**Hand-over after the visit: belt-driven linear actuator**

The customer builds transfer stations for packing lines. They need one straight, horizontal belt-driven axis that shifts product fixtures between two conveyors. We supply it bare. They add the motor, gearbox, switches and buffers.

**Motion and load**
- Stroke: at least 700 mm, before their buffers.
- Everyday work: a 40 kg fixture, its centre 50 mm above the mounting face, at 10 m/s² and up to 2.5 m/s.
- Heaviest payload: 200 kg, moved gently. The carriage must bear 2,000 N downwards.
- A cross pusher puts up to 3,900 N sideways on the carriage, again and again.
- Belt pull: 2,240 N from their gearbox, which gives 100 N m.
- The frame holds the axis only at the two ends of its beam, about 1 m apart. Sag under the full payload: below 0.2 mm.
- Wearing parts should last 20,000 km.

**Room and mass**
- At most 1,400 mm long, 220 mm wide and 180 mm high, without the motor.
- At most 30 kg, so that two people can lift it in.

**What it fits**
- Frame and tooling use M8 nuts in slot 8 profile on a 40 mm grid. The tooling plate is 200 x 200 mm.
- The gearbox adapter has a 40 mm expanding shaft and six M6 screws: two columns 104 mm apart, three rows at 30 mm. It must fit on either side, at either end.

**Surroundings:** dry hall, 10 to 35 °C, fine cardboard dust.

**Business:** 120 a year, built to order; other lengths will follow. Mid-priced: it must not cost like a precision axis, but it has to run two shifts.

**Our side:** we are an aluminium-profile and machining shop. We can't grind or cut gear teeth, and one fitter builds each unit with hand tools and a small press. New tooling must serve every length we sell.

**Design reasoning**

## What the loads ask for

Three cases set the sizes. The gearbox gives 100 N m and the belt must pull 2,240 N, so the pulley's pitch radius can be at most 100 / 2,240 = 44.6 mm. The payload puts 2,000 N on the carriage at mid-span of a beam held at its ends. The pusher adds 3,900 N sideways.

The everyday fixture is milder. At 10 m/s² it needs 400 N, plus under 100 N for the carriage.

## A beam with the belt inside

The beam is an extruded 6063-T6 track, 80 x 120 mm and 1,000 mm long. Its second moment of area is estimated at 568 cm⁴. With 2,000 N in the middle it sags 2,000 x 1,000³ / (48 x 70,000 x 5.68 million) = 0.10 mm. An 80 x 80 mm section has less than half of that stiffness and sags more than 0.2 mm, so it loses.

The belt returns through a chamber in the track. A return under the track needs a pulley radius above 60 mm, which cuts the pull to less than 1,670 N and takes the lower mounting face. The track keeps slot 8 grooves below and on its sides for the frame. One die serves every length.

## Shafts held without screws

Ball rails would need two milled seats and, at 60 mm pitch, more than thirty tapped holes in each track. Instead, two hardened 16 mm shafts snap into the extrusion as it comes from the die. Each mouth is 15.5 mm wide. Its jaws spring open and press the shaft onto two lands. A 6 mm dowel at mid-length stops it creeping along. Shaft steel is bought ground, so we grind nothing.

The rollers run outboard of the shafts and push them into their seats. Rollers between the shafts would push them out. Acting level with the shafts, the pusher loads two rollers with 1,950 N each, while the jaws hold an estimated 13 N on each millimetre of shaft.

## Four rollers and one adjustment

The rollers are bought: 42 mm, 12.5 kN, with an arched groove that touches the shaft at 30° above and below. They stand 150 mm apart across the axis and about 110 mm along it.

A 2,000 N payload gives 500 N a roller, so the contact carries 500 / sin 30° = 1,000 N. In everyday work, the fixture's centre lies 94 mm above the belt line. That makes 38 N m, or about 171 N a roller, plus 98 N of weight: little more than half the load of the heavy case.

Each roller's stainless axle is held above and below it. Two axles are concentric; the other two are 0.9 mm eccentric and take out the play with a pin spanner. An M6 screw through each axle clamps the roller's inner ring against the roof of its pocket.

## A carriage from a second die

The carriage is 200 x 200 mm and 86 mm high, extruded in 6063-T6, with five slots on the 40 mm grid on top. Milling it from solid would turn most of a large block into chips. Roller pockets and axle seats are bored in one set-up, which keeps the four axles parallel. The bridge is 21.5 mm thick under the slots, as 11.5 mm would leave the roots of the tensioning lugs too weak for the pusher. A round groove over each lug keeps its root clear of the thinnest place.

## Belt, pulley and torque

The pulley has 28 AT10 teeth and a pitch radius of 44.56 mm, so 100 N m gives 2,244 N. With 29 teeth it would be 2,167 N. With the axis at this height, 27 teeth would put the belt's teeth below the top of the track.

The belt is tensioned to 2,500 N, so that the slack strand stays taut. Near the end of the stroke the tight strand carries almost 2,500 + 2,240 = 4,740 N. In a 35 °C hall the aluminium outgrows the belt's steel cords, which adds an estimated 375 N. A 50 mm belt is rated at 8,050 N. A 32 mm belt would have 5,150 N, which leaves nothing.

Pulley bar with ready-cut teeth is turned in one holding, so bore and bearing seats run true to the teeth. Two turned flanges guide the belt.

## Bearings in an 80 mm block

The pulley blocks are as wide as the track. Thin 16011 bearings, 11 mm wide, fit beside the 52 mm pulley face; an 18 mm wide bearing of the same diameters would stick out. At 35 °C, full pull puts (5,115 + 2,875) / 2 = 3,995 N on each, which gives (19.4 / 4.0)³ = 114 million turns of 0.28 m, or 32,000 km.

The bearings sit in four equal milled plates of 6061-T6. Each has the 58 mm opening and six M6 threads for the adapter, so the motor fits on any side. The belt pulls these plates straight against the track's end. A connecting plate between them sets their distance, and a milled hood closes the block.

## Holding the belt's ends

An open belt needs no splice. Each end lies in a milled 7075-T6 clamp plate with nine grooves, under a C45 steel tensioner. Two clamps of 90 mm and their 5 mm of adjustment each way fill the carriage's length.

Nine teeth at 73.5 N a centimetre hold 9 x 5 x 73.5 = 3,300 N, which is too little alone. The tensioner therefore squeezes the belt by 0.3 mm and adds friction. Two M6 screws draw each tensioner towards the middle at belt height, and two set screws lock it.

## Dust and wiring

A PA6 plate at each end of the carriage holds two sprung, oiled felts that wipe the shafts. They are refilled through small nipples. It is milled, since 240 plates a year don't pay for a mould. Laser-cut stainless covers keep the felts in place. There are no cables or hoses on the bare axis; switches and a cable chain can go in the side slots.

## Building and servicing it

1. The shafts go in from the sides, then the carriage with its rollers slides on from the end.
2. The wipers follow, then the connecting plates and the pulleys with their bearing plates.
3. The belt is threaded through the track and round the pulleys, and the hoods slide over.
4. Each belt end is clamped in the open, on top of the track, and the carriage is pushed over it.
5. The belt is tensioned from the carriage's ends, and the wipers are screwed on last.

To retension the belt, the fitter takes off only the wipers' four screws.

## Check against the brief

- **Stroke 700 mm:** met, 784 mm. That leaves 42 mm at each end for buffers.
- **Size:** met, 1,240 x 200 x 170 mm of the allowed 1,400 x 220 x 180 mm.
- **Mass 30 kg:** met, about 27 kg.
- **Sag 0.2 mm:** met by estimate, 0.10 mm.
- **Belt pull 2,240 N from 100 N m:** met at the pulley, 2,244 N before friction. Friction takes more than the spare 4 N, so the net thrust on the carriage falls slightly short. The buyer has yet to say whether the carriage itself needs 2,240 N; if so, the gearbox must give more. Clamp grip is missed: with a thin belt it is estimated at 5,200 N, against 5,100 N in a warm hall. That is too close, as a belt that slips out lets a loaded carriage run free. The clamp must grip harder before release, and pull tests with a thin belt have to prove it. Eleven teeth would hold about 5,200 x 11 / 9 = 6,360 N, but two such clamps don't fit in a 200 mm carriage. Either a longer carriage or a harder squeeze has to be worked out; the model doesn't have the stronger clamp yet.
- **10 to 35 °C:** to be tested. At 10 °C the tension falls to about 2,250 N, only 10 N above the pull. The estimate isn't that exact, so the set tension has to be worked out again with the stronger clamp.
- **2,000 N down:** met by estimate for a centred load, under 30 MPa in the carriage against the 108 MPa below. How far off centre the payload will sit is a question for the buyer.
- **3,900 N sideways, repeated:** met by estimate for the carriage body, also at the top face, where the force tips the carriage with 3,900 x 0.07 = 273 N m. It isn't shown for the rollers: tipping puts 273 / 0.1 / 2 = 1,365 N of axial load on each, to be checked against their maker's limit before release. The alloy bears about 108 MPa of pulsating stress. With an 11.5 mm bridge and the top face 60 mm above the shafts, the lug roots would see an estimated 130 MPa. The tensioners slide close under the bridge, so it is thickened upwards. That lifts the push to 70 mm, but puts 28.6 mm of metal over the lug roots instead of 18.6 mm: 130 x 70 / 60 x (18.6 / 28.6)² = 64 MPa. A sixth more, for the sharper notch in thicker metal, makes 75 MPa.
- **40 kg at 10 m/s² and 2.5 m/s:** loads met; running at speed to be tested.
- **20,000 km:** met by calculation for the pulley bearings; rollers, belt and felts to be tested.
- **Interfaces:** met for slots, tooling plate and adapter: the pulley's bore is 40 mm, and the M6 threads lie in two columns 104 mm apart, with rows at 30 mm.
- **Dust:** to be tested. The shafts are wiped, but belt and shafts have no cover, and the wiper plates are open beside the belt. If dust packs into the teeth, a cover must be added.
- **One fitter, hand tools and a small press:** to be tried, as the force to snap in a shaft isn't worked out.
- **Mid-range cost:** not costed; parts and hours must be priced first.

Full thrust at the mounting face also tips the carriage, with 2,240 x 0.044 = 99 N m, or about 448 N a roller. It shouldn't be combined with the full payload.

design.py (build123d, millimetres) builds the pieces and their assembly, and ends with product, the parts list, where each made piece names the folder of its shop programs. Its other words: bodies: what moves as one, the first standing still; joins: how the copies of a body hold; joints: a tree, each at 0 in the pose drawn; flexible: thin and springy; stops: copies that meet at the end of a range; couples: gears, screws, belts and cables; order: each copy with the way it comes from, and how far; show: about six seconds of the product at work; stands: false if it is held, hung or bolted down; mounted: what a wall, door or bench holds; in_place: wound, tied or threaded where it sits; carries: the load of its use; yearly: how many are made in a year; spec: the ratings, loads, sizes and flows of such a product; tools: tool points with their payload. Part 1 of 2:

FILE: design.py
"""Belt-driven linear axis: 80 x 120 track with two 16 mm shafts, 200 x 200 roller carriage, AT10 belt 50 wide.

y runs along the travel, x across it, z up from the underside of the track.
"""
import math

from build123d import *


# Threads: pitch, tap drill
THREADS = {4: (0.7, 3.3), 5: (0.8, 4.2), 6: (1.0, 5.0), 8: (1.25, 6.8)}
DRILL_POINT = 140
LEAD_IN, REAM_ROOM = 0.5, 0.5

# Slot 8 of the 40 mm profile system, for M8 T-nuts
GRID = 40
SLOT_W, SLOT_LIP, SLOT_HEAD, SLOT_DEPTH, SLOT_MOUTH_R = 8, 4.5, 21, 12.5, 0.8
SLOT_CHAMBER = [(SLOT_W / 2, -SLOT_LIP, 0.6), (SLOT_HEAD / 2, -SLOT_LIP, 0.7), (8, -9, 8), (SLOT_W / 2, -SLOT_DEPTH, 4)]  # right half, as corners (u, v, radius)
CORE_D = 6.8
CORNER_R, CORNER_HOLE_D, CORNER_HOLE_IN = 4, 4.2, 5

# Track
TRACK_L, TRACK_W, TRACK_H = 1000, 80, 120
SHAFT_D, SHAFT_X, SHAFT_Z, SHAFT_CHAMFER = 16, 50, 100, 1
LIP_X, LIP_H, LIP_R = 52.5, 21, 1.5
# Two sprung jaws, at their extruded size: the shaft opens them 0.5 on its way in and 0.25 for good, and their beads press it on two lands behind it
JAW_GAP, JAW_RELIEF, LAND_U = 15.5, 17, -3.5
JAW = [(LIP_X - SHAFT_X, JAW_GAP / 2, 0.8), (1.2, JAW_GAP / 2, 1), (0.2, JAW_RELIEF / 2, 1), (-3, JAW_RELIEF / 2, 3), (-5.5, 5, 0)]  # upper jaw, about the shaft's axis
CORE_VOID = [(4, -16.2, 0.5), (4.6, -15.2, 0.5), (10.8, -15.2, 0.8), (8, -10.6, 8), (4, -7.2, 1)]  # under each upper core
HEAD_VOID = [(4.5, -15.2, 1), (8, -9, 10), (12.6, -4.7, 1), (12.6, 4.7, 1), (8, 9, 10), (4.5, 15.2, 1)]  # between the upper cores
FLAT_CHAMBER = [(5.5, 74.8, 6), (12, 67.5, 1), (24.8, 67.5, 1), (33, 74.5, 1.5), (33, 80, 4)]
BELT_CHAMBER = [(5.5, 7.5, 6), (12.6, 15.8, 2), (12.6, 27.5, 4), (24.8, 27.5, 2), (33, 35, 7), (33, 45, 7), (24.8, 52.5, 2),
                (12.6, 52.5, 4), (12.6, 64.2, 2), (4.8, 72.5, 5)]  # the belt returns in it
CORE_TAP = 22
DOWEL_D, DOWEL_L, DOWEL_IN, DOWEL_PLAY, DOWEL_PRESS = 6, 30, 9, 0.02, 0.01  # a pin m6 in the middle of each shaft: H7 in the shaft, F7 in the track

# Belt AT10 and its pulleys
PITCH, BELT_W, TEETH = 10, 50, 28
TOOTH_H, TOOTH_TIP, TOOTH_FLANK, BELT_BACK = 2.5, 5, 25, 2
PITCH_R = TEETH * PITCH / (2 * math.pi)
PULLEY_D, PULLEY_FACE, PULLEY_L = 87.3, 52, 78
GROOVE_FLOOR, GROOVE_MOUTH, GROOVE_ROOT_R, GROOVE_TIP_R = 5.1, 7.5, 0.5, 1  # AT10 pulley bar
FLANGE_D, FLANGE_T, FLANGE_FLARE, FLANGE_PLAY = 92, 1, 0.4, 0.05  # a flange on each side tracks the belt
HUB_D, BORE_D, SHOULDER_D = 55, 40, 66  # plain drive bore 40 H7, for the buyer's expanding step shaft or taper lock
HUB_PRESS, BORE_PLAY = 0.024, 0.02  # m5 on the hollow aluminium hub; the bore lies high in H7, as the bearings close its ends
PULLEY_Z = 80
BELT_LIFT = 1.8  # in the carriage; it leaves 1 mm under the clamps, and 1 mm under wipers and hoods

# Pulley block, about the pulley's axis; +y points to the track
BLOCK_W, BLOCK_L, BLOCK_H, BLOCK_R = 80, 120, 116, 2
PULLEY_Y = (TRACK_L + BLOCK_L) / 2
CHAMBER_D, PLATE_T, PLATE_PLAY = 96, 12, 0.1  # two bearing plates lie flush in a hood
PLATE_X = BLOCK_W / 2 - PLATE_T
OPENING_D = 58
BEARING_D, BEARING_B, BEARING_X = 90, 11, 27.5  # 16011
BALL_D, BALL_CIRCLE = 7, (HUB_D + BEARING_D) / 2
SEAT_PLAY, RELIEF_D, RELIEF = 0.02, 78, 0.4  # H7: the outer rings slide in their seats, and the plates go on and off by hand
END_PLAY = 0.1  # at each lip; the connecting plate sets the plates' distance, so no thrust lies on the balls
SEAT_DEPTH = BEARING_X + BEARING_B + END_PLAY - PLATE_X
COLUMN_Y, MOTOR_PITCH = 52, 30  # M6 holes for the motor flange
OUTER_SCREW_Z, INNER_SCREW_Z = 15, 12.5
PLATE_SCREWS = [(y, s * z) for y, z in ((-COLUMN_Y, OUTER_SCREW_Z), (COLUMN_Y, INNER_SCREW_Z)) for s in (1, -1)]
MOTOR_HOLES = [(s * COLUMN_Y, k * MOTOR_PITCH) for s in (1, -1) for k in (-1, 0, 1)]
M5_HOLE, M5_RECESS, M5_HEAD, M5_TAP = 5.5, 9.5, 5, 13
TOP_SCREW_X, TOP_SCREW_Y = 33.5, 42
M4_HOLE, M4_RECESS, M4_HEAD, M4_TAP = 4.5, 7.5, 4, 12
BLOCK_SLOT_LIP, BLOCK_SLOT_HEAD, BLOCK_SLOT_DEPTH, BLOCK_SLOT_L = 3.5, 22, 10, 15
CROSS_Y, GROOVE_END_Y, GROOVE_DEPTH = -42, 36, 4.5
LINK_T, LINK_H, LINK_STEP = 13, 76, 2  # connecting plate
LINK_W = 2 * (PLATE_X + LINK_STEP)
M8_HOLE, M8_RECESS = 8.4, 15

# Carriage, about the middle of the two shafts
CARRIAGE_L, CARRIAGE_W, CARRIAGE_TOP, CARRIAGE_BOTTOM = 200, 200, 70, -16
LEG_X, SHOULDER_Z, CHANNEL_X, CEILING_Z = 63, 20, 41, 36  # the bridge between the legs is 21.5 thick under the slots
CARRIAGE_VOIDS = [[(85, 14, 2), (96, 14, 2), (96, 25, 2), (85, 30, 2)], [(78, -7, 2), (96, -7, 2), (96, 7, 2), (78, 7, 2)]]  # of the right half
ROLLER_D, ROLLER_W, ROLLER_RING_W, ROLLER_BORE, ROLLER_RING_D = 42, 18, 20, 12, 20
ROLLER_X, ROLLER_Y, ARCH_R, ARCH_ANGLE = 75, 55, 8.6, 30
POCKET_D, POCKET_ROOF = 45, ROLLER_RING_W / 2  # bored H7 from below; the axle's head closes it
AXLE_HEAD_T, AXLE_BOSS_D, SPIGOT_D, AXLE_TOP, ECCENTRIC, AXLE_PLAY = 4.5, 19, 10, 18, 0.9, 0.02
M6_HOLE, AXLE_RECESS_D, AXLE_RECESS, AXLE_TAP_Z = 6.6, 11, 3.4, 34  # a screw through the axle clamps the inner ring to the pocket's roof
SPANNER_D, SPANNER_PITCH, SPANNER_DEPTH = 4, 30, 2.5  # a pin spanner turns and holds the eccentric
FIXTURE_HOLES = [(0, y) for y in (-80, -12, 12, 80)]  # in the floor of the middle slot, to bolt the body down for boring
WIPER_SCREW_X, WIPER_SCREW_Z, WIPER_TAP = 80, 40, 16

# Belt clamps and tensioners
BACK_Z = PULLEY_Z + PULLEY_D / 2 + BELT_BACK + BELT_LIFT - SHAFT_Z
CLAMP_Y, CLAMP_W, CLAMP_T, CLAMP_TEETH = 50, 80, 9, 9  # the two clamps fill the carriage's length; each can go 5 in and 5 out
CLAMP_L = CLAMP_TEETH * PITCH
CLAMP_RECESS_W, CLAMP_FLOOR = 57, 2
CLAMP_GROOVE_L, CLAMP_GROOVE_R, CLAMP_FLANK = 52, 1.5, 30
CLAMP_SCREW_X, CLAMP_SCREW_PITCH, CLAMP_SCREW_RECESS_D, CLAMP_SCREW_RECESS = 34, 34, 10, 3
CLAMP_SCREWS = [(s * CLAMP_SCREW_X, k * CLAMP_SCREW_PITCH) for k in (-1, 0, 1) for s in (1, -1)]
CLAMP_Z = BACK_Z - BELT_BACK - TOOTH_H - CLAMP_FLOOR
WING_Z, WING_X, WING_T, WING_PLAY = CLAMP_Z + CLAMP_T, 67, 5.5, 0.4
TENSIONER_TOP = WING_Z + WING_T
PAD_Z, PAD_W = BACK_Z - 0.3, CLAMP_RECESS_W - 0.2  # the pad squeezes the belt, and the clamp plate's floor springs under it
EAR_X, EAR_L, EAR_Z, EAR_R = 61, 40, 22, 3  # an ear on each side of the belt, with a wing that slides in the carriage
EAR_IN = CLAMP_W / 2 + WING_PLAY
TENSION_X, TENSION_Z = 54.5, 28  # two M6 screws draw each clamp toward the lugs, level with the belt
LOCK_X, LOCK_L, LOCK_TAP = 45, 20, 18  # two M6 set screws bear on the lugs and lock the tension screws
LUG_L, LUG_R, LUG_TAP, WAY_X = 46, 5, 20, LEG_X - 0.5
LUG_RELIEF_X, LUG_RELIEF_Z, LUG_RELIEF_R = 50, 32, 3  # a round groove over each lug keeps its root clear of the thin bridge under the slot
GUIDE_IN, GUIDE_X, GUIDE_LEAD_D = EAR_X - 0.5, WING_X + WING_PLAY, 10
GUIDE_MIDDLE = ((WAY_X + WING_X) / 2, (WING_Z + CEILING_Z) / 2)

# Wipers
WIPER_T, WIPER_RECESS = 8, 3.5
SLEEVE_D, SLEEVE_HEAD_D, SLEEVE_HEAD_T, SLEEVE_PRESS = 12, 14.5, 1, 0.08  # headed steel sleeves take the screws' force off the polyamide
SLEEVE_L = WIPER_T - WIPER_RECESS + SLEEVE_HEAD_T
WINDOW_X, WINDOW_TOP, WINDOW_LIP_X, WINDOW_LIP_Z, WINDOW_SHAFT_R, WINDOW_R = 42, 28.5, 54, 11.5, 9, 2
FELT_T, FELT_W, FELT_X, FELT_PLAY = 5, 12, 67, 0.3
FELT_POCKET_DEPTH = FELT_T + FELT_PLAY
FELT_POCKET_X, SPRING_POCKET_W, SPRING_X = 69.5, 7, 76
SPRING_D, SPRING_WIRE, SPRING_FREE, SPRING_COILS = 4, 0.4, 13, 6
COVER_T, COVER_W, COVER_IN, COVER_X, COVER_ROOM, COVER_SINK = 1, 18, 57, 82, 20, 1.5  # a cover keeps felt and spring in their pocket
COVER_SCREWS, COVER_HOLE, COVER_PILOT, COVER_PILOT_DEPTH, COVER_SHAFT_R = (81, 87), 2.4, 1.7, 6.1, 10
OILER_X, OILER_D, OILER_L, OILER_BORE = 64, 4, 2.5, 1.5
OILER_PRESS, OILER_BARB = 0.08, 0.15
STROKE = TRACK_L - CARRIAGE_L - 2 * WIPER_T

ON_FLOOR = (Align.CENTER, Align.CENTER, Align.MIN)
HANGING = (Align.CENTER, Align.CENTER, Align.MAX)
BELOW = (Align.CENTER, Align.MAX)


def rounded(corners):
    """A face from corners (u, v, radius)."""
    with BuildLine() as line:
        FilletPolyline([c[:2] for c in corners], radius=[c[2] for c in corners], close=True)
    face = Face(line.wire())
    return face if face.normal_at().Z > 0 else -face


def both_sides(half):
    """The corners of an outline that is symmetric about u = 0, from those of its right half."""
    return half + [(-u, v, r) for u, v, r in reversed(half)]


def turned(profile):
    """A solid of revolution about z from corners (radius, z)."""
    with BuildPart() as part:
        with BuildSketch(Plane.XZ):
            Polygon(*profile, align=None)
        revolve(axis=Axis.Z)
    return part.part


def point_length(d):
    return d / 2 / math.tan(math.radians(DRILL_POINT / 2))


def drill_depth(size, tap_depth):
    """How deep the full diameter of the tap drill goes under a blind thread."""
    return tap_depth + 2 * THREADS[size][0]


def tapped_hole(size, depth):
    """A blind tapped hole down from z = 0, with its drilled run-out."""
    drill, floor = THREADS[size][1], -drill_depth(size, depth)
    return turned([(0, 0), (size / 2, 0), (size / 2, -depth), (drill / 2, -depth), (drill / 2, floor), (0, floor - point_length(drill))])


def reamed_hole(d, depth):
    """A blind reamed hole down from z = 0, with a lead-in; the drill goes a little deeper."""
    drill = round(d - 0.2, 1)
    return turned([(0, 0), (d / 2 + LEAD_IN, 0), (d / 2, -LEAD_IN), (d / 2, -depth), (drill / 2, -depth), (drill / 2, -depth - REAM_ROOM), (0, -depth - REAM_ROOM - point_length(drill))])


def slot_section():
    """Slot 8 in a face that lies on v = 0, with the metal below."""
    return rounded(both_sides([(SLOT_W / 2 + 2, 1, 0), (SLOT_W / 2 + 2, 0, 0), (SLOT_W / 2, 0, SLOT_MOUTH_R), *SLOT_CHAMBER]))


def track_section():
    half_w, core_x = TRACK_W / 2, GRID / 2
    upper = [*((SHAFT_X + u, v, r) for u, v, r in reversed(JAW)), (LIP_X, LIP_H / 2, LIP_R), (half_w, LIP_H / 2, SLOT_MOUTH_R)]
    lips = [(x, SHAFT_Z - v, r) for x, v, r in reversed(upper)] + [(x, SHAFT_Z + v, r) for x, v, r in upper]
    with BuildSketch() as lands:
        Circle(SHAFT_D / 2)
        with Locations((LAND_U, 0)):
            Rectangle(SHAFT_D, SHAFT_D, align=(Align.MAX, Align.CENTER), mode=Mode.INTERSECT)
    with BuildSketch() as section:
        add(rounded(both_sides([(half_w, 0, CORNER_R), *lips, (half_w, TRACK_H, CORNER_R)])))
        for side in (1, -1):
            with Locations(Location((side * core_x, TRACK_H)), Location((side * core_x, 0), 180), *[Location((side * half_w, z), -side * 90) for z in (GRID / 2, 1.5 * GRID)]):
                add(slot_section(), mode=Mode.SUBTRACT)
            with Locations(Location((side * SHAFT_X, SHAFT_Z), 90 - side * 90)):  # shaft seat
                add(lands.sketch, mode=Mode.SUBTRACT)
            with Locations(Location((side * half_w, SHAFT_Z), -side * 90)):  # the slot behind the seat lets its lips spring
                add(rounded(both_sides([(SLOT_W / 2, SHAFT_X - half_w, 0), *SLOT_CHAMBER])), mode=Mode.SUBTRACT)
            with Locations((side * core_x, SHAFT_Z)):
                add(rounded(both_sides(CORE_VOID)), mode=Mode.SUBTRACT)
        with Locations((0, SHAFT_Z)):
            add(rounded(both_sides(HEAD_VOID)), mode=Mode.SUBTRACT)
        for chamber in (FLAT_CHAMBER, BELT_CHAMBER):
            add(rounded(both_sides(chamber)), mode=Mode.SUBTRACT)
        with Locations((0, TRACK_H / 2)):
            with GridLocations(GRID, GRID, 2, 3):
                Circle(CORE_D / 2, mode=Mode.SUBTRACT)
            with GridLocations(TRACK_W - 2 * CORNER_HOLE_IN, TRACK_H - 2 * CORNER_HOLE_IN, 2, 2):
                Circle(CORNER_HOLE_D / 2, mode=Mode.SUBTRACT)
    return section.sketch


def make_track_profile():
    with BuildPart() as track:
        extrude(Plane.XZ * track_section(), amount=TRACK_L / 2, both=True)
        with Locations(*[(0, s * (TRACK_L - CORE_TAP) / 2, PULLEY_Z) for s in (1, -1)]):  # M8 for the block fasteners
            with Locations(*[(sx * GRID / 2, 0, sz * GRID / 2) for sx in (1, -1) for sz in (1, -1)]):
                Cylinder(4, CORE_TAP, rotation=(90, 0, 0), mode=Mode.SUBTRACT)
        with Locations(*[(s * (GRID / 2 + SLOT_DEPTH / 2), 0, SHAFT_Z) for s in (1, -1)]):  # dowel holes into the cores
            Cylinder((DOWEL_D + DOWEL_PLAY) / 2, SLOT_DEPTH, rotation=(0, 90, 0), mode=Mode.SUBTRACT)
    return track.part


def make_guide_shaft():
    with BuildPart() as shaft:
        Cylinder(SHAFT_D / 2, TRACK_L)
        chamfer(shaft.edges().filter_by(GeomType.CIRCLE), SHAFT_CHAMFER)
        with Locations(Plane(origin=(-SHAFT_D / 2, 0, 0), z_dir=(-1, 0, 0))):  # dowel hole
            add(reamed_hole(DOWEL_D, DOWEL_IN + REAM_ROOM), mode=Mode.SUBTRACT)
    return shaft.part


def block_slot_corners():
    """The head of a T-slot in a block's outer end, below a face on v = 0."""
    return both_sides([(SLOT_W / 2, -BLOCK_SLOT_DEPTH, 1.5), (BLOCK_SLOT_HEAD / 2, -BLOCK_SLOT_LIP, 1.5)])


def make_pulley_housing():
    with BuildPart() as housing:
        Box(BLOCK_W, BLOCK_L, BLOCK_H)
        fillet(housing.edges(), BLOCK_R)
        with BuildSketch(Plane.YZ):  # chamber for pulley and belt
            Circle(CHAMBER_D / 2)
            Rectangle(BLOCK_L, CHAMBER_D, align=(Align.MIN, Align.CENTER))
            with Locations((BLOCK_L / 2, CHAMBER_D / 2), (BLOCK_L / 2, -CHAMBER_D / 2)):  # lead-in for the bearing plates
                RegularPolygon(LEAD_IN, 4)
        extrude(amount=BLOCK_W, both=True, mode=Mode.SUBTRACT)
        for side in (1, -1):  # seats of the bearing plates
            with Locations((side * (PLATE_X + PLATE_T), 0, 0)):
                Box(2 * PLATE_T, 2 * BLOCK_L, CHAMBER_D, mode=Mode.SUBTRACT)
            with Locations(*[Plane(origin=(side * PLATE_X, y, z), z_dir=(side, 0, 0)) for y, z in PLATE_SCREWS if y < 0]):
                add(tapped_hole(5, M5_TAP), mode=Mode.SUBTRACT)
        for turn in (0, 180):  # top and underside are alike
            face = Plane(Rot(0, turn, 0) * Pos(0, 0, BLOCK_H / 2))
            with BuildSketch(face):
                with Locations(*[(s * GRID / 2, (GROOVE_END_Y + CROSS_Y) / 2) for s in (1, -1)]):
                    SlotCenterToCenter(GROOVE_END_Y - CROSS_Y, SLOT_W, rotation=90)
            extrude(amount=-GROOVE_DEPTH, mode=Mode.SUBTRACT)
            with BuildSketch(face):
                with Locations((0, CROSS_Y)):
                    SlotCenterToCenter(GRID, SLOT_W)
                with Locations(*[(s * GRID / 2, CROSS_Y) for s in (1, -1)]):
                    Rectangle(SLOT_W, BLOCK_L / 2, align=(Align.CENTER, Align.MAX))
            extrude(amount=-BLOCK_SLOT_DEPTH, mode=Mode.SUBTRACT)
            with BuildSketch(Plane(face.location * Pos(0, -BLOCK_L / 2, 0) * Rot(90, 0, 0))):  # T-slots for slot 8 connectors
                with Locations((GRID / 2, 0), (-GRID / 2, 0)):
                    add(rounded(block_slot_corners()))
            extrude(amount=-BLOCK_SLOT_L, mode=Mode.SUBTRACT)
            with Locations(face):
                with GridLocations(2 * TOP_SCREW_X, 2 * TOP_SCREW_Y, 2, 2):
                    CounterBoreHole(M4_HOLE / 2, M4_RECESS / 2, M4_HEAD, (BLOCK_H - CHAMBER_D) / 2)
    return housing.part


def make_bearing_plate():
    """z is the pulley's axis, from the inner face; +x points to the track."""
    height, bore, seat = CHAMBER_D - PLATE_PLAY, (BEARING_D + SEAT_PLAY) / 2, SEAT_DEPTH
    with BuildPart() as plate:
        Box(BLOCK_L, height, PLATE_T, align=ON_FLOOR)
        fillet(plate.edges().filter_by(Axis.Y).group_by(Axis.Z)[-1], BLOCK_R)
        with Locations((BLOCK_L / 2, 0, 0)):  # step that locates it on the connecting plate
            Box(2 * (LINK_T + PLATE_PLAY), CHAMBER_D, 2 * LINK_STEP, mode=Mode.SUBTRACT)
        add(turned([(0, 0), (bore + LEAD_IN, 0), (bore, LEAD_IN), (bore, seat), (RELIEF_D / 2, seat), (RELIEF_D / 2, seat + RELIEF),
                    (OPENING_D / 2, seat + RELIEF), (OPENING_D / 2, PLATE_T - LEAD_IN), (OPENING_D / 2 + LEAD_IN, PLATE_T), (0, PLATE_T)]), mode=Mode.SUBTRACT)  # seat 90 H7
        with Locations(*[(x, y, PLATE_T) for x, y in PLATE_SCREWS]):
            CounterBoreHole(M5_HOLE / 2, M5_RECESS / 2, M5_HEAD)
        with Locations(*MOTOR_HOLES):
            Hole(6 / 2)
        with Locations(*[Plane(origin=(sx * TOP_SCREW_Y, sy * height / 2, TOP_SCREW_X - PLATE_X), z_dir=(0, sy, 0)) for sx in (1, -1) for sy in (1, -1)]):
            add(tapped_hole(4, M4_TAP), mode=Mode.SUBTRACT)
    return plate.part


def make_connecting_plate():
    """z = 0 lies on the end of the track."""
    with BuildPart() as plate:
        Box(LINK_W, LINK_H, LINK_T, align=ON_FLOOR)
        chamfer(plate.edges().filter_by(Axis.Z), LEAD_IN)
        with GridLocations(GRID, GRID, 2, 2):
            Hole(M8_HOLE / 2)
        with Locations(*[Plane(origin=(sx * LINK_W / 2, sy * INNER_SCREW_Z, BLOCK_L / 2 - COLUMN_Y), z_dir=(sx, 0, 0)) for sx in (1, -1) for sy in (1, -1)]):
            add(tapped_hole(5, M5_TAP), mode=Mode.SUBTRACT)
    return plate.part


def pulley_half():
    """Corners (radius, z) of the turned pulley above its middle, from the bore outward."""
    end, hub, bore = PULLEY_L / 2, (HUB_D + HUB_PRESS) / 2, (BORE_D + BORE_PLAY) / 2
    return [(bore, end - LEAD_IN), (bore + LEAD_IN, end), (hub - LEAD_IN, end), (hub, end - LEAD_IN), (hub, PULLEY_FACE / 2), (PULLEY_D / 2 + 1, PULLEY_FACE / 2)]


def pulley_bar_section():
    tip, floor = PULLEY_D / 2, PULLEY_D / 2 - TOOTH_H
    mouth = math.sqrt(tip ** 2 - (GROOVE_MOUTH / 2) ** 2)
    with BuildSketch() as section:
        Circle(tip)
        with PolarLocations(0, TEETH):
            Polygon((floor, -GROOVE_FLOOR / 2), (2 * mouth - floor, GROOVE_FLOOR / 2 - GROOVE_MOUTH), (2 * mouth - floor, GROOVE_MOUTH - GROOVE_FLOOR / 2), (floor, GROOVE_FLOOR / 2),
                    align=None, mode=Mode.SUBTRACT)
        fillet(section.vertices().filter_by(lambda v: math.hypot(v.X, v.Y) > mouth), GROOVE_TIP_R)
        fillet(section.vertices().filter_by(lambda v: math.hypot(v.X, v.Y) < floor + GROOVE_ROOT_R), GROOVE_ROOT_R)
    return section.sketch


def make_toothed_pulley():
    with BuildPart() as pulley:
        extrude(pulley_bar_section(), amount=PULLEY_L / 2, both=True)
        add(turned(pulley_half() + [(r, -z) for r, z in reversed(pulley_half())]), mode=Mode.INTERSECT)
    return pulley.part


def make_pulley_flange():
    """z = 0 lies on the pulley's side; the bearing's inner ring stops on the boss and holds it there."""
    bore, boss = (HUB_D + FLANGE_PLAY) / 2, BEARING_X - PULLEY_FACE / 2
    with BuildPart() as flange:
        add(turned([(bore, LEAD_IN), (bore + LEAD_IN, 0), (PULLEY_D / 2, 0), (FLANGE_D / 2, FLANGE_FLARE), (FLANGE_D / 2, FLANGE_T),
                    (SHOULDER_D / 2, FLANGE_T), (SHOULDER_D / 2, boss), (bore, boss)]))
    return flange.part


def carriage_section():
    half_w = CARRIAGE_W / 2
    guide = [(GUIDE_IN, WING_Z, 0.5), (GUIDE_X, WING_Z, 0.4), (GUIDE_X, CEILING_Z, 0.8), (GUIDE_IN, CEILING_Z, 0.5)]  # for a tensioner's wing
    relief = [(LUG_RELIEF_X, CEILING_Z, LUG_RELIEF_R), (LUG_RELIEF_X, LUG_RELIEF_Z, 0.8), (CHANNEL_X, LUG_RELIEF_Z, 0.5)]
    with BuildSketch() as section:
        add(rounded(both_sides([*relief, (CHANNEL_X, SHOULDER_Z, 2), (LEG_X, SHOULDER_Z, 0.5), (LEG_X, CARRIAGE_BOTTOM, 1),
                                (half_w, CARRIAGE_BOTTOM, CORNER_R), (half_w, CARRIAGE_TOP, CORNER_R)])))
        with Locations(*[(k * GRID, CARRIAGE_TOP) for k in range(-2, 3)], *[Location((s * half_w, WIPER_SCREW_Z), -s * 90) for s in (1, -1)]):
            add(slot_section(), mode=Mode.SUBTRACT)
        for side in (1, -1):
            for void in (guide, *CARRIAGE_VOIDS):
                add(rounded([(side * u, v, r) for u, v, r in void]), mode=Mode.SUBTRACT)
            with Locations((side * (half_w - CORNER_HOLE_IN), CARRIAGE_TOP - CORNER_HOLE_IN)):
                Circle(CORNER_HOLE_D / 2, mode=Mode.SUBTRACT)
            with Locations((side * WIPER_SCREW_X, WIPER_SCREW_Z)):
                Circle(CORE_D / 2, mode=Mode.SUBTRACT)
            with Locations((side * TENSION_X, TENSION_Z)):
                Circle(THREADS[6][1] / 2, mode=Mode.SUBTRACT)
    return section.sketch


def on_end(end, x, z, y=CARRIAGE_L / 2):
    """A place on each side of a face that looks toward that end of the carriage."""
    return [Plane(origin=(s * x, end * y, z), x_dir=(1, 0, 0), z_dir=(0, end, 0)) for s in (1, -1)]


def make_carriage_body():
    with BuildPart() as body:
        extrude(Plane.XZ * carriage_section(), amount=CARRIAGE_L / 2, both=True)
        with BuildSketch(Plane.XY.offset(CEILING_Z)):  # the shoulders are cut back to two lugs for the tension screws
            with GridLocations(0, CARRIAGE_L + LUG_L, 1, 2):
                RectangleRounded(2 * WAY_X, CARRIAGE_L, LUG_R)
        extrude(amount=-CEILING_Z, mode=Mode.SUBTRACT)
        with Locations(*FIXTURE_HOLES):
            Hole(M6_HOLE / 2)
        with GridLocations(2 * ROLLER_X, 2 * ROLLER_Y, 2, 2):  # roller pocket, spigot's seat H7 and thread in line
            with Locations(Plane(origin=(0, 0, CARRIAGE_BOTTOM), z_dir=(0, 0, -1))):
                CounterSinkHole(POCKET_D / 2, POCKET_D / 2 + LEAD_IN, POCKET_ROOF - CARRIAGE_BOTTOM, 90)
            with Locations(Plane(origin=(0, 0, POCKET_ROOF), z_dir=(0, 0, -1))):
                add(reamed_hole(SPIGOT_D, AXLE_TOP + 1 - POCKET_ROOF), mode=Mode.SUBTRACT)
                add(tapped_hole(6, AXLE_TAP_Z - POCKET_ROOF), mode=Mode.SUBTRACT)
        for end in (1, -1):
            with Locations(*on_end(end, TENSION_X, TENSION_Z, LUG_L / 2)):
                Cylinder(6 / 2, LUG_TAP, align=HANGING, mode=Mode.SUBTRACT)
            with Locations(*on_end(end, *GUIDE_MIDDLE)):  # lead-in for the wings
                Cone(0, GUIDE_LEAD_D / 2, GUIDE_LEAD_D / 2, align=HANGING, mode=Mode.SUBTRACT)
            with Locations(*on_end(end, WIPER_SCREW_X, WIPER_SCREW_Z)):
                Cylinder(8 / 2, WIPER_TAP, align=HANGING, mode=Mode.SUBTRACT)
            with BuildSketch(Plane.XZ.offset(end * CARRIAGE_L / 2)):  # room for the felt covers
                SlotCenterToCenter(2 * COVER_X, COVER_ROOM)
            extrude(amount=-end * COVER_SINK, mode=Mode.SUBTRACT)
    return body.part


def axle(offset):
    """z = 0 is the middle of the roller, whose journal lies offset along x. Head and spigot bear in the carriage below and above it."""
    head, journal, spigot = ((d - AXLE_PLAY) / 2 for d in (POCKET_D, ROLLER_BORE, SPIGOT_D))
    half, boss, head_top = ROLLER_RING_W / 2, AXLE_BOSS_D / 2, CARRIAGE_BOTTOM + AXLE_HEAD_T
    with BuildPart() as pin:
        add(turned([(0, -half), (boss, -half), (boss, half - boss + spigot), (spigot, half), (spigot, AXLE_TOP - LEAD_IN), (spigot - LEAD_IN, AXLE_TOP), (0, AXLE_TOP)]))
        with Locations((offset, 0, -half)):  # the journal; the cone above it leads the roller on
            Cylinder(journal, AXLE_TOP + half, align=ON_FLOOR, mode=Mode.INTERSECT)
        add(turned([(0, CARRIAGE_BOTTOM), (head - LEAD_IN, CARRIAGE_BOTTOM), (head, CARRIAGE_BOTTOM + LEAD_IN), (head, head_top - LEAD_IN), (head - LEAD_IN, head_top),
                    (boss, head_top), (boss, -half), (0, -half)]))
        with Locations(Plane(origin=(0, 0, CARRIAGE_BOTTOM), z_dir=(0, 0, -1))):
            CounterBoreHole(M6_HOLE / 2, AXLE_RECESS_D / 2, AXLE_RECESS)
        if offset:
            floor = CARRIAGE_BOTTOM + SPANNER_DEPTH
            with GridLocations(SPANNER_PITCH, 0, 2, 1):
                add(turned([(0, CARRIAGE_BOTTOM), (SPANNER_D / 2, CARRIAGE_BOTTOM), (SPANNER_D / 2, floor), (0, floor + point_length(SPANNER_D))]), mode=Mode.SUBTRACT)
    return pin.part


def make_concentric_axle():
    return axle(0)


def make_eccentric_axle():
    return axle(ECCENTRIC)


def tensioner_outline():
    half = [(CLAMP_W / 2, CLAMP_L / 2, 2), (CLAMP_W / 2, EAR_L / 2, EAR_R), (WING_X, EAR_L / 2, 2)]
    return both_sides([(x, -y, r) for x, y, r in half] + half[::-1])


def make_tensioner_body():
    """Heights as in the carriage, -y is outward: the pad presses on the belt's back, the ears take the screws, the wings slide in the carriage's guides."""
    with BuildPart() as body:
        with BuildSketch(Plane.XY.offset(EAR_Z)):
            add(rounded(tensioner_outline()))
        extrude(amount=TENSIONER_TOP - EAR_Z)
        with BuildSketch(Plane.XZ):
            with Locations((0, PAD_Z)):  # under the pad
                Rectangle(2 * EAR_IN, CLAMP_T, align=BELOW)
            for inner, outer in ((PAD_W / 2, EAR_IN), (EAR_X, WING_X + 1)):  # over the clamp plate's rails, under the wings
                with Locations(*[(s * (inner + outer) / 2, WING_Z) for s in (1, -1)]):
                    Rectangle(outer - inner, CLAMP_T, align=BELOW)
        extrude(amount=CLAMP_L / 2, both=True, mode=Mode.SUBTRACT)
        with Locations(*[(x, y, TENSIONER_TOP) for x, y in CLAMP_SCREWS]):
            CounterBoreHole(M5_HOLE / 2, CLAMP_SCREW_RECESS_D / 2, CLAMP_SCREW_RECESS)
        for side in (1, -1):
            with Locations(Plane(origin=(side * TENSION_X, -EAR_L / 2, TENSION_Z), z_dir=(0, -1, 0))):
                Hole(M6_HOLE / 2)
            with Locations(Plane(origin=(side * LOCK_X, -EAR_L / 2, TENSION_Z), z_dir=(0, -1, 0))):
                CounterBoreHole(6 / 2, M6_HOLE / 2, EAR_L - LOCK_TAP)
    return body.part


def make_clamp_plate():
    land = CLAMP_FLOOR + TOOTH_H
    with BuildPart() as plate:
        Box(CLAMP_W, CLAMP_L, CLAMP_T, align=ON_FLOOR)
        with Locations((0, 0, land)):
            Box(CLAMP_RECESS_W, CLAMP_L, CLAMP_T, align=ON_FLOOR, mode=Mode.SUBTRACT)
        with BuildSketch(Plane.XY.offset(CLAMP_FLOOR)):  # grooves for AT10 teeth
            with GridLocations(0, PITCH, 1, CLAMP_TEETH):
                RectangleRounded(CLAMP_GROOVE_L, TOOTH_TIP, CLAMP_GROOVE_R)
        extrude(amount=TOOTH_H, taper=-CLAMP_FLANK, mode=Mode.SUBTRACT)
        with Locations(*CLAMP_SCREWS):
            Hole(5 / 2)
    return plate.part


def wiper_outline():
    return both_sides([(CARRIAGE_W / 2, CARRIAGE_BOTTOM, CORNER_R), (CARRIAGE_W / 2, CARRIAGE_TOP, CORNER_R)])


def window_corners():
    return both_sides([(WINDOW_X, CARRIAGE_BOTTOM - 10, 0), (WINDOW_X, -WINDOW_LIP_Z, 0), (WINDOW_LIP_X, -WINDOW_LIP_Z, WINDOW_R), (WINDOW_LIP_X, WINDOW_LIP_Z, WINDOW_R),
                       (WINDOW_X, WINDOW_LIP_Z, 1), (WINDOW_X, WINDOW_TOP, CORNER_R)])


def felt_pocket_corners():
    felt, spring = FELT_W / 2 + FELT_PLAY, SPRING_POCKET_W / 2
    half = [(SHAFT_X, felt, 0), (FELT_POCKET_X, felt, 1.5), (FELT_POCKET_X, spring, 0), (SPRING_X, spring, 1.5)]
    return half + [(u, -v, r) for u, v, r in reversed(half)]


def make_wiper_plate():
    """z = 0 lies on the carriage's end; y is up."""
    with BuildPart() as plate:
        with BuildSketch():
            add(rounded(wiper_outline()))
        extrude(amount=WIPER_T)
        fillet(plate.edges().group_by(Axis.Z)[-1], CORNER_R)
        with BuildSketch():
            add(rounded(window_corners()))
            with Locations((SHAFT_X, 0), (-SHAFT_X, 0)):
                Circle(WINDOW_SHAFT_R)
        extrude(amount=WIPER_T, mode=Mode.SUBTRACT)
        with BuildSketch():  # pockets for felts and springs
            with PolarLocations(0, 2):
                add(rounded(felt_pocket_corners()))
        extrude(amount=FELT_POCKET_DEPTH, mode=Mode.SUBTRACT)
        with Locations(*[(s * WIPER_SCREW_X, WIPER_SCREW_Z, WIPER_T) for s in (1, -1)]):
            CounterBoreHole(SLEEVE_D / 2, M8_RECESS / 2, WIPER_RECESS)
        with Locations((OILER_X, 0), (-OILER_X, 0)):
            Hole(OILER_D / 2)
        with Locations(*[(s * x, 0) for x in COVER_SCREWS for s in (1, -1)]):  # for the covers' screws
            add(turned([(0, 0), (COVER_PILOT / 2, 0), (COVER_PILOT / 2, COVER_PILOT_DEPTH), (0, COVER_PILOT_DEPTH + point_length(COVER_PILOT))]), mode=Mode.SUBTRACT)
    return plate.part


def make_felt_cover():
    """About the shaft's axis; it stands back from the wiper's window, and clears the shaft however it lies on its screws."""
    with BuildPart() as cover:
        with BuildSketch():
            with Locations((COVER_X - SHAFT_X, 0)):
                Rectangle(COVER_X - COVER_IN, COVER_W, align=(Align.MAX, Align.CENTER))
                Circle(COVER_W / 2)
            Circle(COVER_SHAFT_R, mode=Mode.SUBTRACT)
            with Locations(*[(x - SHAFT_X, 0) for x in COVER_SCREWS]):
                Circle(COVER_HOLE / 2, mode=Mode.SUBTRACT)
        extrude(amount=COVER_T)
    return cover.part


def make_felt_pad():
    """About the shaft's axis."""
    with BuildPart() as pad:
        with BuildSketch():
            Rectangle(FELT_X - SHAFT_X, FELT_W, align=(Align.MIN, Align.CENTER))
            Circle(SHAFT_D / 2, mode=Mode.SUBTRACT)
        extrude(amount=FELT_T)
    return pad.part


def make_felt_spring():
    with BuildPart() as spring:
        Cylinder(SPRING_D / 2, SPRING_X - FELT_X, align=ON_FLOOR)
        Hole(SPRING_D / 2 - SPRING_WIRE)
    return spring.part


# Bought parts

def belt_point(s, r):
    """(y, z) of the point s along the pitch line from the carriage's middle, at radius r on the pulleys."""
    half_loop = 2 * PULLEY_Y + TEETH * PITCH / 2
    if s > half_loop:
        y, z = belt_point(2 * half_loop - s, r)
        return -y, z
    if s <= PULLEY_Y:
        return s, r + BELT_LIFT * min(1, (PULLEY_Y - s) / (PULLEY_Y - CARRIAGE_L / 2))
    if (angle := (s - PULLEY_Y) / PITCH_R) <= math.pi:
        return PULLEY_Y + r * math.sin(angle), r * math.cos(angle)
    return half_loop - s, -r


def make_timing_belt():
    land, back, loop = PULLEY_D / 2, PULLEY_D / 2 + BELT_BACK, 4 * PULLEY_Y + TEETH * PITCH
    root = TOOTH_TIP / 2 + TOOTH_H * math.tan(math.radians(TOOTH_FLANK))
    tooth = [(-root, land), (-TOOTH_TIP / 2, land - TOOTH_H), (TOOTH_TIP / 2, land - TOOTH_H), (root, land)]
    with BuildPart() as belt:
        with BuildSketch(Plane.YZ):
            SlotCenterToCenter(2 * PULLEY_Y, 2 * back)
            Polygon((PULLEY_Y, back), (CARRIAGE_L / 2, back + BELT_LIFT), (-CARRIAGE_L / 2, back + BELT_LIFT), (-PULLEY_Y, back), align=None)
            Polygon(*reversed([belt_point(k * PITCH + u, r) for k in range(round(loop / PITCH)) for u, r in tooth]), align=None, mode=Mode.SUBTRACT)
        extrude(amount=BELT_W / 2, both=True)
    return belt.part


def ring(bore, outside, width, edge=0.3):
    with BuildPart() as part:
        Cylinder(outside / 2, width)
        Hole(bore / 2)
        chamfer(part.edges().filter_by(GeomType.CIRCLE), edge)
    return part.part


def make_bearing_inner_ring():
    with BuildPart() as part:
        add(ring(HUB_D, SHOULDER_D + 1, BEARING_B))
        Torus(BALL_CIRCLE / 2, BALL_D / 2 + 0.03, mode=Mode.SUBTRACT)
    return part.part


def make_bearing_outer_ring():
    """With its row of balls, and its two seals, which stand back from the rings' faces."""
    with BuildPart() as part:
        add(ring(RELIEF_D, BEARING_D, BEARING_B))
        add(ring(SHOULDER_D + 1.1, RELIEF_D + 1, BEARING_B - 1, 0.1))
        Torus(BALL_CIRCLE / 2, BALL_D / 2)
    return part.part


def make_roller_inner_ring():
    return ring(ROLLER_BORE, ROLLER_RING_D, ROLLER_RING_W)


def make_roller_outer_ring():
    """Its gothic arch touches the shaft at two points."""
    shift = ARCH_R - SHAFT_D / 2
    with BuildSketch() as arch:
        for side, mode in ((1, Mode.ADD), (-1, Mode.INTERSECT)):
            with Locations((ROLLER_X - SHAFT_X + shift * math.cos(math.radians(ARCH_ANGLE)), side * shift * math.sin(math.radians(ARCH_ANGLE)))):
                Circle(ARCH_R, mode=mode)
    with BuildPart() as roller:
        add(ring(ROLLER_RING_D + 0.1, ROLLER_D, ROLLER_W, 0.6))
        revolve(Plane.XZ * arch.sketch, Axis.Z, mode=Mode.SUBTRACT)
        with Locations((0, 0, ROLLER_W / 2), (0, 0, -ROLLER_W / 2)):  # seals
            Cylinder(15, 1, mode=Mode.SUBTRACT)
    return roller.part


def screw(d, length, head_d, head_h, key, button=False):
    """ISO 4762, or ISO 7380 with a button head; the shank points to -z."""
    with BuildPart() as part:
        Cylinder(head_d / 2, head_h, align=ON_FLOOR)
        if button:
            rim, flat = 0.15 * head_h, 0.45 * head_d / 2
            centre = (head_h ** 2 - rim ** 2 + flat ** 2 - (head_d / 2) ** 2) / (2 * (head_h - rim))
            with Locations((0, 0, centre)):
                Sphere(math.hypot(flat, head_h - centre), mode=Mode.INTERSECT)
        else:
            chamfer(part.edges().sort_by(Axis.Z)[-1], 0.08 * d)
        Cylinder(d / 2, length, align=HANGING)
        chamfer(part.edges().sort_by(Axis.Z)[0], 0.6 * THREADS[d][0])
        with BuildSketch(Plane.XY.offset(head_h)):
            RegularPolygon(key / 2, 6, major_radius=False)
        extrude(amount=-0.6 * head_h, mode=Mode.SUBTRACT)
    return part.part


def set_screw(d, length, key):
    """ISO 4026; the flat point lies toward -z."""
    with BuildPart() as part:
        Cylinder(d / 2, length, align=HANGING)
        chamfer(part.edges().sort_by(Axis.Z)[0], 0.6)
        with BuildSketch():
            RegularPolygon(key / 2, 6, major_radius=False)
        extrude(amount=-key, mode=Mode.SUBTRACT)
    return part.part


def make_cover_screw():
    """Pan-head tapping screw 2.2 x 6.5; the shank points to -z."""
    with BuildPart() as part:
        add(turned([(0, -6.5), (0.2, -6.5), (1.1, -4.7), (1.1, 0), (2.1, 0), (2.1, 1.1), (1.4, 1.8), (0, 1.8)]))
        with BuildSketch(Plane.XY.offset(1.8)):
            Rectangle(2, 0.5)
            Rectangle(0.5, 2)
        extrude(amount=-1.1, mode=Mode.SUBTRACT)
    return part.part


def make_wiper_sleeve():
    with BuildPart() as sleeve:
        Cylinder((SLEEVE_D + SLEEVE_PRESS) / 2, SLEEVE_L, align=HANGING)
        chamfer(sleeve.edges().sort_by(Axis.Z)[0], 0.3)
        Cylinder(SLEEVE_HEAD_D / 2, SLEEVE_HEAD_T, align=HANGING)
        Hole(M8_HOLE / 2)
    return sleeve.part


def make_shaft_dowel():
    with BuildPart() as pin:
        Cylinder((DOWEL_D + DOWEL_PRESS) / 2, DOWEL_L, align=ON_FLOOR)
        chamfer(pin.edges().filter_by(GeomType.CIRCLE), LEAD_IN)
    return pin.part


def make_oiler():
    crest, step = (OILER_D + OILER_PRESS) / 2, OILER_L / 5
    barbs = [corner for z in (-step, -3 * step) for corner in ((crest, z), (crest, z - step), (crest - OILER_BARB, z - 2 * step))]
    with BuildPart() as oiler:
        add(turned([(0, 0), (crest, 0), *barbs, (0, -OILER_L)]))
        CounterSinkHole(OILER_BORE / 2, OILER_D / 2 - 0.5, counter_sink_angle=90)
    return oiler.part

SIDES = (1, -1)
BLOCKS = [Location((0, -PULLEY_Y, PULLEY_Z)), Location((0, PULLEY_Y, PULLEY_Z), (0, 0, 180))]
BLOCK_SIDES = [block * Rot(0, turn, 0) for block in BLOCKS for turn in (0, 180)]
PLATES = [side * Plane.YZ.offset(PLATE_X).location for side in BLOCK_SIDES]
LINKS = [block * Plane.XZ.offset(-BLOCK_L / 2).location for block in BLOCKS]
CARRIAGE = Location((0, 0, SHAFT_Z))
ENDS = [CARRIAGE, CARRIAGE * Rot(0, 0, 180)]
WIPERS = [end * Plane.XZ.offset(CARRIAGE_L / 2).location for end in ENDS]
WIPER_SIDES = [wiper * Rot(0, 0, turn) for wiper in WIPERS for turn in (0, 180)]
AXLES = [(side * ROLLER_X, end * ROLLER_Y) for side in (-1, 1) for end in (-1, 1)]  # concentric on -x, eccentric on +x
ROLLERS = [(x, y + math.copysign(ECCENTRIC, y) * (x > 0), SHAFT_Z) for x, y in AXLES]

if __name__ == "__main__":
    shaft, dowel, housing, bearing_plate, connecting_plate = make_guide_shaft(), make_shaft_dowel(), make_pulley_housing(), make_bearing_plate(), make_connecting_plate()
    pulley, bearing_inner, bearing_outer = make_toothed_pulley(), make_bearing_inner_ring(), make_bearing_outer_ring()
    roller_inner, roller_outer, concentric, eccentric = make_roller_inner_ring(), make_roller_outer_ring(), make_concentric_axle(), make_eccentric_axle()
    tensioner, clamp_plate, wiper, felt, spring, oiler = make_tensioner_body(), make_clamp_plate(), make_wiper_plate(), make_felt_pad(), make_felt_spring(), make_oiler()
    flange, cover, cover_screw, lock, sleeve = make_pulley_flange(), make_felt_cover(), make_cover_screw(), set_screw(6, LOCK_L, 3), make_wiper_sleeve()
    m4x16, m5x16, m6x60 = screw(4, 16, 7, 4, 3), screw(5, 16, 8.5, 5, 4), screw(6, 60, 10, 6, 5)
    m5x10, m6x45 = screw(5, 10, 9.5, 2.75, 3, button=True), screw(6, 45, 10.5, 3.3, 4, button=True)
    m8x16, m8x30 = screw(8, 16, 14, 4.4, 5, button=True), screw(8, 30, 14, 4.4, 5, button=True)
    assembly = Compound(children=[
        Location() * make_track_profile(),  # Track profile-1
        *[Rot(0, 0, turn) * Location((SHAFT_X, 0, SHAFT_Z), (90, 0, 0)) * shaft for turn in (0, 180)],  # Guide shaft
        *[Rot(0, 0, turn) * Location((SHAFT_X - SHAFT_D / 2 + DOWEL_IN, 0, SHAFT_Z), (0, -90, 0)) * dowel for turn in (0, 180)],  # Shaft dowel
        *[link * connecting_plate for link in LINKS],  # Connecting plate
        *[link * Pos(sx * GRID / 2, sy * GRID / 2, LINK_T) * m8x30 for link in LINKS for sx in SIDES for sy in SIDES],  # Block fastener
        *[plate * bearing_plate for plate in PLATES],  # Bearing plate
        *[plate * Pos(x, y, PLATE_T - M5_HEAD) * m5x16 for plate in PLATES for x, y in PLATE_SCREWS],  # Plate screw
        *[block * housing for block in BLOCKS],  # Pulley housing
        *[side * Pos(sx * TOP_SCREW_X, sy * TOP_SCREW_Y, BLOCK_H / 2 - M4_HEAD) * m4x16 for side in BLOCK_SIDES for sx in SIDES for sy in SIDES],  # Housing screw
        *[block * Rot(0, 90, 0) * pulley for block in BLOCKS],  # Toothed pulley
        *[side * Location((PULLEY_FACE / 2, 0, 0), (0, 90, 0)) * flange for side in BLOCK_SIDES],  # Pulley flange
        *[side * Location((BEARING_X + BEARING_B / 2, 0, 0), (0, 90, 0)) * bearing_inner for side in BLOCK_SIDES],  # Bearing inner ring
        *[side * Location((BEARING_X + BEARING_B / 2, 0, 0), (0, 90, 0)) * bearing_outer for side in BLOCK_SIDES],  # Bearing outer ring
        Location((0, 0, PULLEY_Z)) * make_timing_belt(),  # Timing belt-1
        CARRIAGE * make_carriage_body(),  # Carriage body-1
        *[Location(at) * roller_inner for at in ROLLERS],  # Roller inner ring
        *[Location(at) * roller_outer for at in ROLLERS],  # Roller outer ring
        *[CARRIAGE * Pos(x, y) * concentric for x, y in AXLES[:2]],  # Concentric axle
        *[CARRIAGE * Pos(x, y) * Rot(0, 0, math.copysign(90, y)) * eccentric for x, y in AXLES[2:]],  # Eccentric axle
        *[CARRIAGE * Location((x, y, CARRIAGE_BOTTOM + AXLE_RECESS), (180, 0, 0)) * m6x45 for x, y in AXLES],  # Axle screw
        *[end * Pos(0, -CLAMP_Y) * tensioner for end in ENDS],  # Tensioner body
        *[end * Pos(0, -CLAMP_Y, CLAMP_Z) * clamp_plate for end in ENDS],  # Clamp plate
        *[end * Pos(x, y - CLAMP_Y, TENSIONER_TOP - CLAMP_SCREW_RECESS) * m5x10 for end in ENDS for x, y in CLAMP_SCREWS],  # Clamp screw
        *[end * Location((s * TENSION_X, -CLAMP_Y - EAR_L / 2, TENSION_Z), (90, 0, 0)) * m6x60 for end in ENDS for s in SIDES],  # Tension screw
        *[end * Location((s * LOCK_X, -LUG_L / 2 - LOCK_L, TENSION_Z), (90, 0, 0)) * lock for end in ENDS for s in SIDES],  # Lock screw
        *[place * wiper for place in WIPERS],  # Wiper plate
        *[place * Pos(s * WIPER_SCREW_X, WIPER_SCREW_Z, SLEEVE_L) * sleeve for place in WIPERS for s in SIDES],  # Wiper sleeve
        *[place * Pos(s * WIPER_SCREW_X, WIPER_SCREW_Z, SLEEVE_L) * m8x16 for place in WIPERS for s in SIDES],  # Wiper screw
        *[side * Pos(SHAFT_X, 0) * felt for side in WIPER_SIDES],  # Felt pad
        *[side * Location((FELT_X, 0, FELT_T / 2), (0, 90, 0)) * spring for side in WIPER_SIDES],  # Felt spring
        *[side * Pos(SHAFT_X, 0, -COVER_T) * cover for side in WIPER_SIDES],  # Felt cover
        *[side * Location((x, 0, -COVER_T), (180, 0, 0)) * cover_screw for side in WIPER_SIDES for x in COVER_SCREWS],  # Cover screw
        *[side * Pos(OILER_X, 0, WIPER_T) * oiler for side in WIPER_SIDES],  # Oiler
    ])


def copies(name, *numbers):
    return [f"{name}-{n}" for n in numbers]


def every(name, count):
    return copies(name, *range(1, count + 1))


def put(names, way, travel, aside=None):
    return {"put": names, "from": list(way), "travel": travel, **({"aside": aside} if aside else {})}


def along_track(names, mm):
    return {name: [0, mm, 0] for name in names}


AXLE_COPIES = every("Concentric axle", 2) + every("Eccentric axle", 2)
CHASSIS = ["Carriage body-1", *AXLE_COPIES, *every("Axle screw", 4), *every("Roller inner ring", 4)]


def wiper_copies(n):
    return [f"Wiper plate-{n}", *copies("Cover screw", *range(4 * n - 3, 4 * n + 1)),
            *(name for piece in ("Oiler", "Wiper sleeve", "Felt pad", "Felt spring", "Felt cover") for name in copies(piece, 2 * n - 1, 2 * n))]


def clamp_copies(n):
    return [f"Clamp plate-{n}", f"Tensioner body-{n}", *copies("Clamp screw", *range(6 * n - 5, 6 * n + 1))]


def carriage_steps():
    steps = [{"put": ["Carriage body-1"]}]
    for n, axle_copy in enumerate(AXLE_COPIES, 1):
        steps += [{"group": f"roller {n}", "steps": [{"put": [axle_copy]}, put([f"Roller inner ring-{n}", f"Roller outer ring-{n}"], (0, 0, 1), 35)]},
                  put([f"@roller {n}"], (0, 0, -1), 40)]
    return steps + [put(every("Axle screw", 4), (0, 0, -1), 55)]


def wiper_steps(n, out):
    pair = (2 * n - 1, 2 * n)
    return [{"group": f"wiper {n}", "steps": [{"put": [f"Wiper plate-{n}"]}, put(copies("Oiler", *pair) + copies("Wiper sleeve", *pair), (0, out, 0), 12),
                                              *(put(copies(piece, *pair), (0, -out, 0), 10) for piece in ("Felt pad", "Felt spring", "Felt cover")),
                                              put(copies("Cover screw", *range(4 * n - 3, 4 * n + 1)), (0, -out, 0), 12)]},
            put([f"@wiper {n}"], (0, out, 0), 420)]


def clamp_steps(n, out, fitted):
    """A belt end is clamped in the open, on top of the track, between its wiper and the carriage.

    The carriage is then pushed back over the clamp, whose wings enter its guides.
    """
    plate, body, *screws = clamp_copies(n)
    aside = along_track(CHASSIS + every("Roller outer ring", 4) + wiper_copies(3 - n) + fitted, -out * 150) | along_track(wiper_copies(n), out * 150)
    return [put([plate], (1, 0, 0), 90, aside), put([body], (0, 0, 1), 20, aside), put(screws, (0, 0, 1), 20, aside)]


def tension_steps(n, out):
    """The belt is drawn up to 2,500 N at 20 C and locked while the wiper stands off."""
    pair, aside = (2 * n - 1, 2 * n), along_track(wiper_copies(n), out * 300)
    return [put(copies("Tension screw", *pair), (0, out, 0), 100, aside), put(copies("Lock screw", *pair), (0, out, 0), 90, aside)]


def block_steps(n, out):
    """Connecting plate, pulley and bearing plates at one end of the track."""
    plates = [(2 * n - 1, (-out, 0, 0)), (2 * n, (out, 0, 0))]
    return [
        put([f"Connecting plate-{n}"], (0, out, 0), 20),
        put(copies("Block fastener", *range(4 * n - 3, 4 * n + 1)), (0, out, 0), 35),
        {"group": f"pulley {n}", "steps": [{"put": [f"Toothed pulley-{n}"]},
                                           *[put([f"Pulley flange-{k}"], way, 20) for k, way in plates],
                                           *[put([f"Bearing inner ring-{k}", f"Bearing outer ring-{k}"], way, 20) for k, way in plates],
                                           *[put([f"Bearing plate-{k}"], way, 20) for k, way in plates]]},
        put([f"@pulley {n}"], (0, out, 0), 40),
        *[put(copies("Plate screw", 4 * k - 1, 4 * k), way, 25) for k, way in plates]]


def housing_steps(n, out):
    """The screws in the connecting plate are left slack until the hood has lined up both bearing plates."""
    plates = [(2 * n - 1, (-out, 0, 0), (0, 0, 1)), (2 * n, (out, 0, 0), (0, 0, -1))]
    return [put([f"Pulley housing-{n}"], (0, out, 0), 130),
            *[put(copies("Plate screw", 4 * k - 3, 4 * k - 2), way, 25) for k, way, _ in plates],
            *[put(copies("Housing screw", *range(4 * k - 3, 4 * k + 1)), way, 25) for k, _, way in plates]]


BEARING = "deep-groove ball bearing 16011-2RS C3, 55 x 90 x 11, 19.4 kN"
ROLLER = "profiled track roller 12 x 42, double-row ball bearing, gothic arch for a 16 mm shaft, 12.5 kN"
BLACK, NATURAL = "#2e2d33 anodised aluminium", "anodised aluminium"
TRAVEL_A_DEGREE = TEETH * PITCH / 360

# The axis is sold bare: motor, gearbox, switches and their cables are the buyer's, so it has no drives and no supply.
product = {
    "name": "Belt-driven linear actuator 16 / 80x120 8N / 200SL / 80x80",
    "yearly": 120,
    "pieces": {
        "Track profile": {"folder": "track_profile", "material": "aluminium 6063-T6", "finish": NATURAL},
        "Guide shaft": {"folder": "guide_shaft", "material": "hardened shaft steel", "finish": "#c9d3dc ground steel"},
        "Connecting plate": {"folder": "connecting_plate", "material": "aluminium 6061-T6", "finish": BLACK},
        "Bearing plate": {"folder": "bearing_plate", "material": "aluminium 6061-T6", "finish": BLACK},
        "Pulley housing": {"folder": "pulley_housing", "material": "aluminium 6061-T6", "finish": BLACK},
        "Toothed pulley": {"folder": "toothed_pulley", "material": "aluminium 6061-T6", "finish": NATURAL},
        "Pulley flange": {"folder": "pulley_flange", "material": "aluminium 6061-T6", "finish": NATURAL},
        "Carriage body": {"folder": "carriage_body", "material": "aluminium 6063-T6", "finish": NATURAL},
        "Concentric axle": {"folder": "concentric_axle", "material": "stainless steel 303", "finish": "stainless steel"},
        "Eccentric axle": {"folder": "eccentric_axle", "material": "stainless steel 303", "finish": "stainless steel"},
        "Tensioner body": {"folder": "tensioner_body", "material": "steel C45", "finish": "blackened steel"},
        "Clamp plate": {"folder": "clamp_plate", "material": "aluminium 7075-T6", "finish": NATURAL},
        "Wiper plate": {"folder": "wiper_plate", "material": "PA6", "finish": "black plastic"},
        "Felt pad": {"folder": "felt_pad", "material": "felt", "finish": "white felt"},  # firm wool felt, 0.36 g/cm3
        "Felt cover": {"folder": "felt_cover", "material": "stainless steel 304", "finish": "stainless steel"},
        "Felt spring": {"folder": "felt_spring", "material": "stainless steel 304", "finish": "stainless steel"},  # hard-drawn spring wire 1.4310
        "Timing belt": {"bought": "timing belt AT10, 50 wide, open, 2510 long, polyurethane with steel cords, 8050 N", "material": "rubber", "finish": "#d2d4d3 rubber",
                        "grams": 773, "flexible": True},
        "Bearing inner ring": {"bought": BEARING, "material": "bearing steel", "finish": "ground steel", "grams": 93},
        "Bearing outer ring": {"bought": BEARING, "material": "bearing steel", "finish": "ground steel", "grams": 167},
        "Roller inner ring": {"bought": ROLLER, "material": "bearing steel", "finish": "ground steel", "grams": 28},
        "Roller outer ring": {"bought": ROLLER, "material": "bearing steel", "finish": "ground steel", "grams": 97},
        "Shaft dowel": {"bought": "hardened dowel pin 6 m6 x 30, steel, ISO 8734", "material": "hardened steel, 60 HRC", "finish": "ground steel", "grams": 6.7},
        "Oiler": {"bought": "drive-in funnel oil nipple with a barbed shank 4 x 2.5, nickel-plated brass", "material": "brass", "finish": "nickel", "grams": 0.2},
        "Wiper sleeve": {"bought": "headed compression limiter sleeve for M8, 8.4 x 12 x 5.5, zinc-plated steel", "material": "steel", "finish": "zinc steel", "grams": 2.9},
        # Every machine screw goes in with medium-strength thread locker
        "Block fastener": {"bought": "ISO7380 M8x30", "finish": "zinc steel"},
        "Plate screw": {"bought": "ISO4762 M5x16", "finish": "zinc steel"},
        "Housing screw": {"bought": "ISO4762 M4x16", "finish": "zinc steel"},
        "Axle screw": {"bought": "ISO7380 M6x45", "finish": "zinc steel"},
        "Clamp screw": {"bought": "ISO7380 M5x10", "finish": "zinc steel"},
        "Tension screw": {"bought": "ISO4762 M6x60", "finish": "zinc steel"},
        "Lock screw": {"bought": "ISO4026 M6x20"},
        "Wiper screw": {"bought": "ISO7380 M8x16", "finish": "zinc steel"},
        "Cover screw": {"bought": "TAPPING 2.2x6.5", "finish": "zinc steel"},
    },
    "bodies": {
        "frame": ["Track profile-1"],
        "carriage": [*CHASSIS, *clamp_copies(1), *clamp_copies(2), *every("Tension screw", 4), *every("Lock screw", 4), *wiper_copies(1), *wiper_copies(2), *every("Wiper screw", 4)],
        "drive pulley": ["Toothed pulley-1", *copies("Pulley flange", 1, 2), *copies("Bearing inner ring", 1, 2)],
        "idler pulley": ["Toothed pulley-2", *copies("Pulley flange", 3, 4), *copies("Bearing inner ring", 3, 4)],
        **{f"roller {n}": [f"Roller outer ring-{n}"] for n in range(1, 5)},
    },
    "joins": [
        *[[f"Guide shaft-{n}", "Track profile-1", "snap"] for n in (1, 2)],  # pressed in from the side, one end first, past the beads of the sprung jaws
        *[[f"Shaft dowel-{n}", f"Guide shaft-{n}", "press"] for n in (1, 2)],
        *[[f"Bearing inner ring-{n}", f"Toothed pulley-{(n + 1) // 2}", "press"] for n in range(1, 5)],
        *[[f"{piece}-{n}", f"Wiper plate-{(n + 1) // 2}", "press"] for piece in ("Oiler", "Wiper sleeve") for n in range(1, 5)],
    ],
    "joints": [
        {"name": "travel", "type": "slide", "on": "frame", "moves": "carriage", "at": [0, 0, SHAFT_Z], "axis": [0, 1, 0], "range": [-STROKE / 2, STROKE / 2]},
        {"name": "drive pulley", "type": "hinge", "on": "frame", "moves": "drive pulley", "at": [0, -PULLEY_Y, PULLEY_Z], "axis": [-1, 0, 0]},
        {"name": "idler pulley", "type": "hinge", "on": "frame", "moves": "idler pulley", "at": [0, PULLEY_Y, PULLEY_Z], "axis": [-1, 0, 0]},
        *[{"name": f"roller {n}", "type": "hinge", "on": "carriage", "moves": f"roller {n}", "at": list(at), "axis": [0, 0, 1]} for n, at in enumerate(ROLLERS, 1)],
    ],
    "stops": [{"joint": "travel", "at": out * STROKE / 2, "between": [f"Wiper plate-{n}", f"Pulley housing-{n}"]} for n, out in ((1, -1), (2, 1))],
    "couples": [
        *[{"follows": "travel", "drive": "drive pulley", "ratio": TRAVEL_A_DEGREE, "between": [clamp, "Toothed pulley-1"], "belt": "Timing belt-1"} for clamp in every("Clamp plate", 2)],
        {"follows": "idler pulley", "drive": "drive pulley", "between": ["Toothed pulley-2", "Toothed pulley-1"], "belt": "Timing belt-1"},
    ],
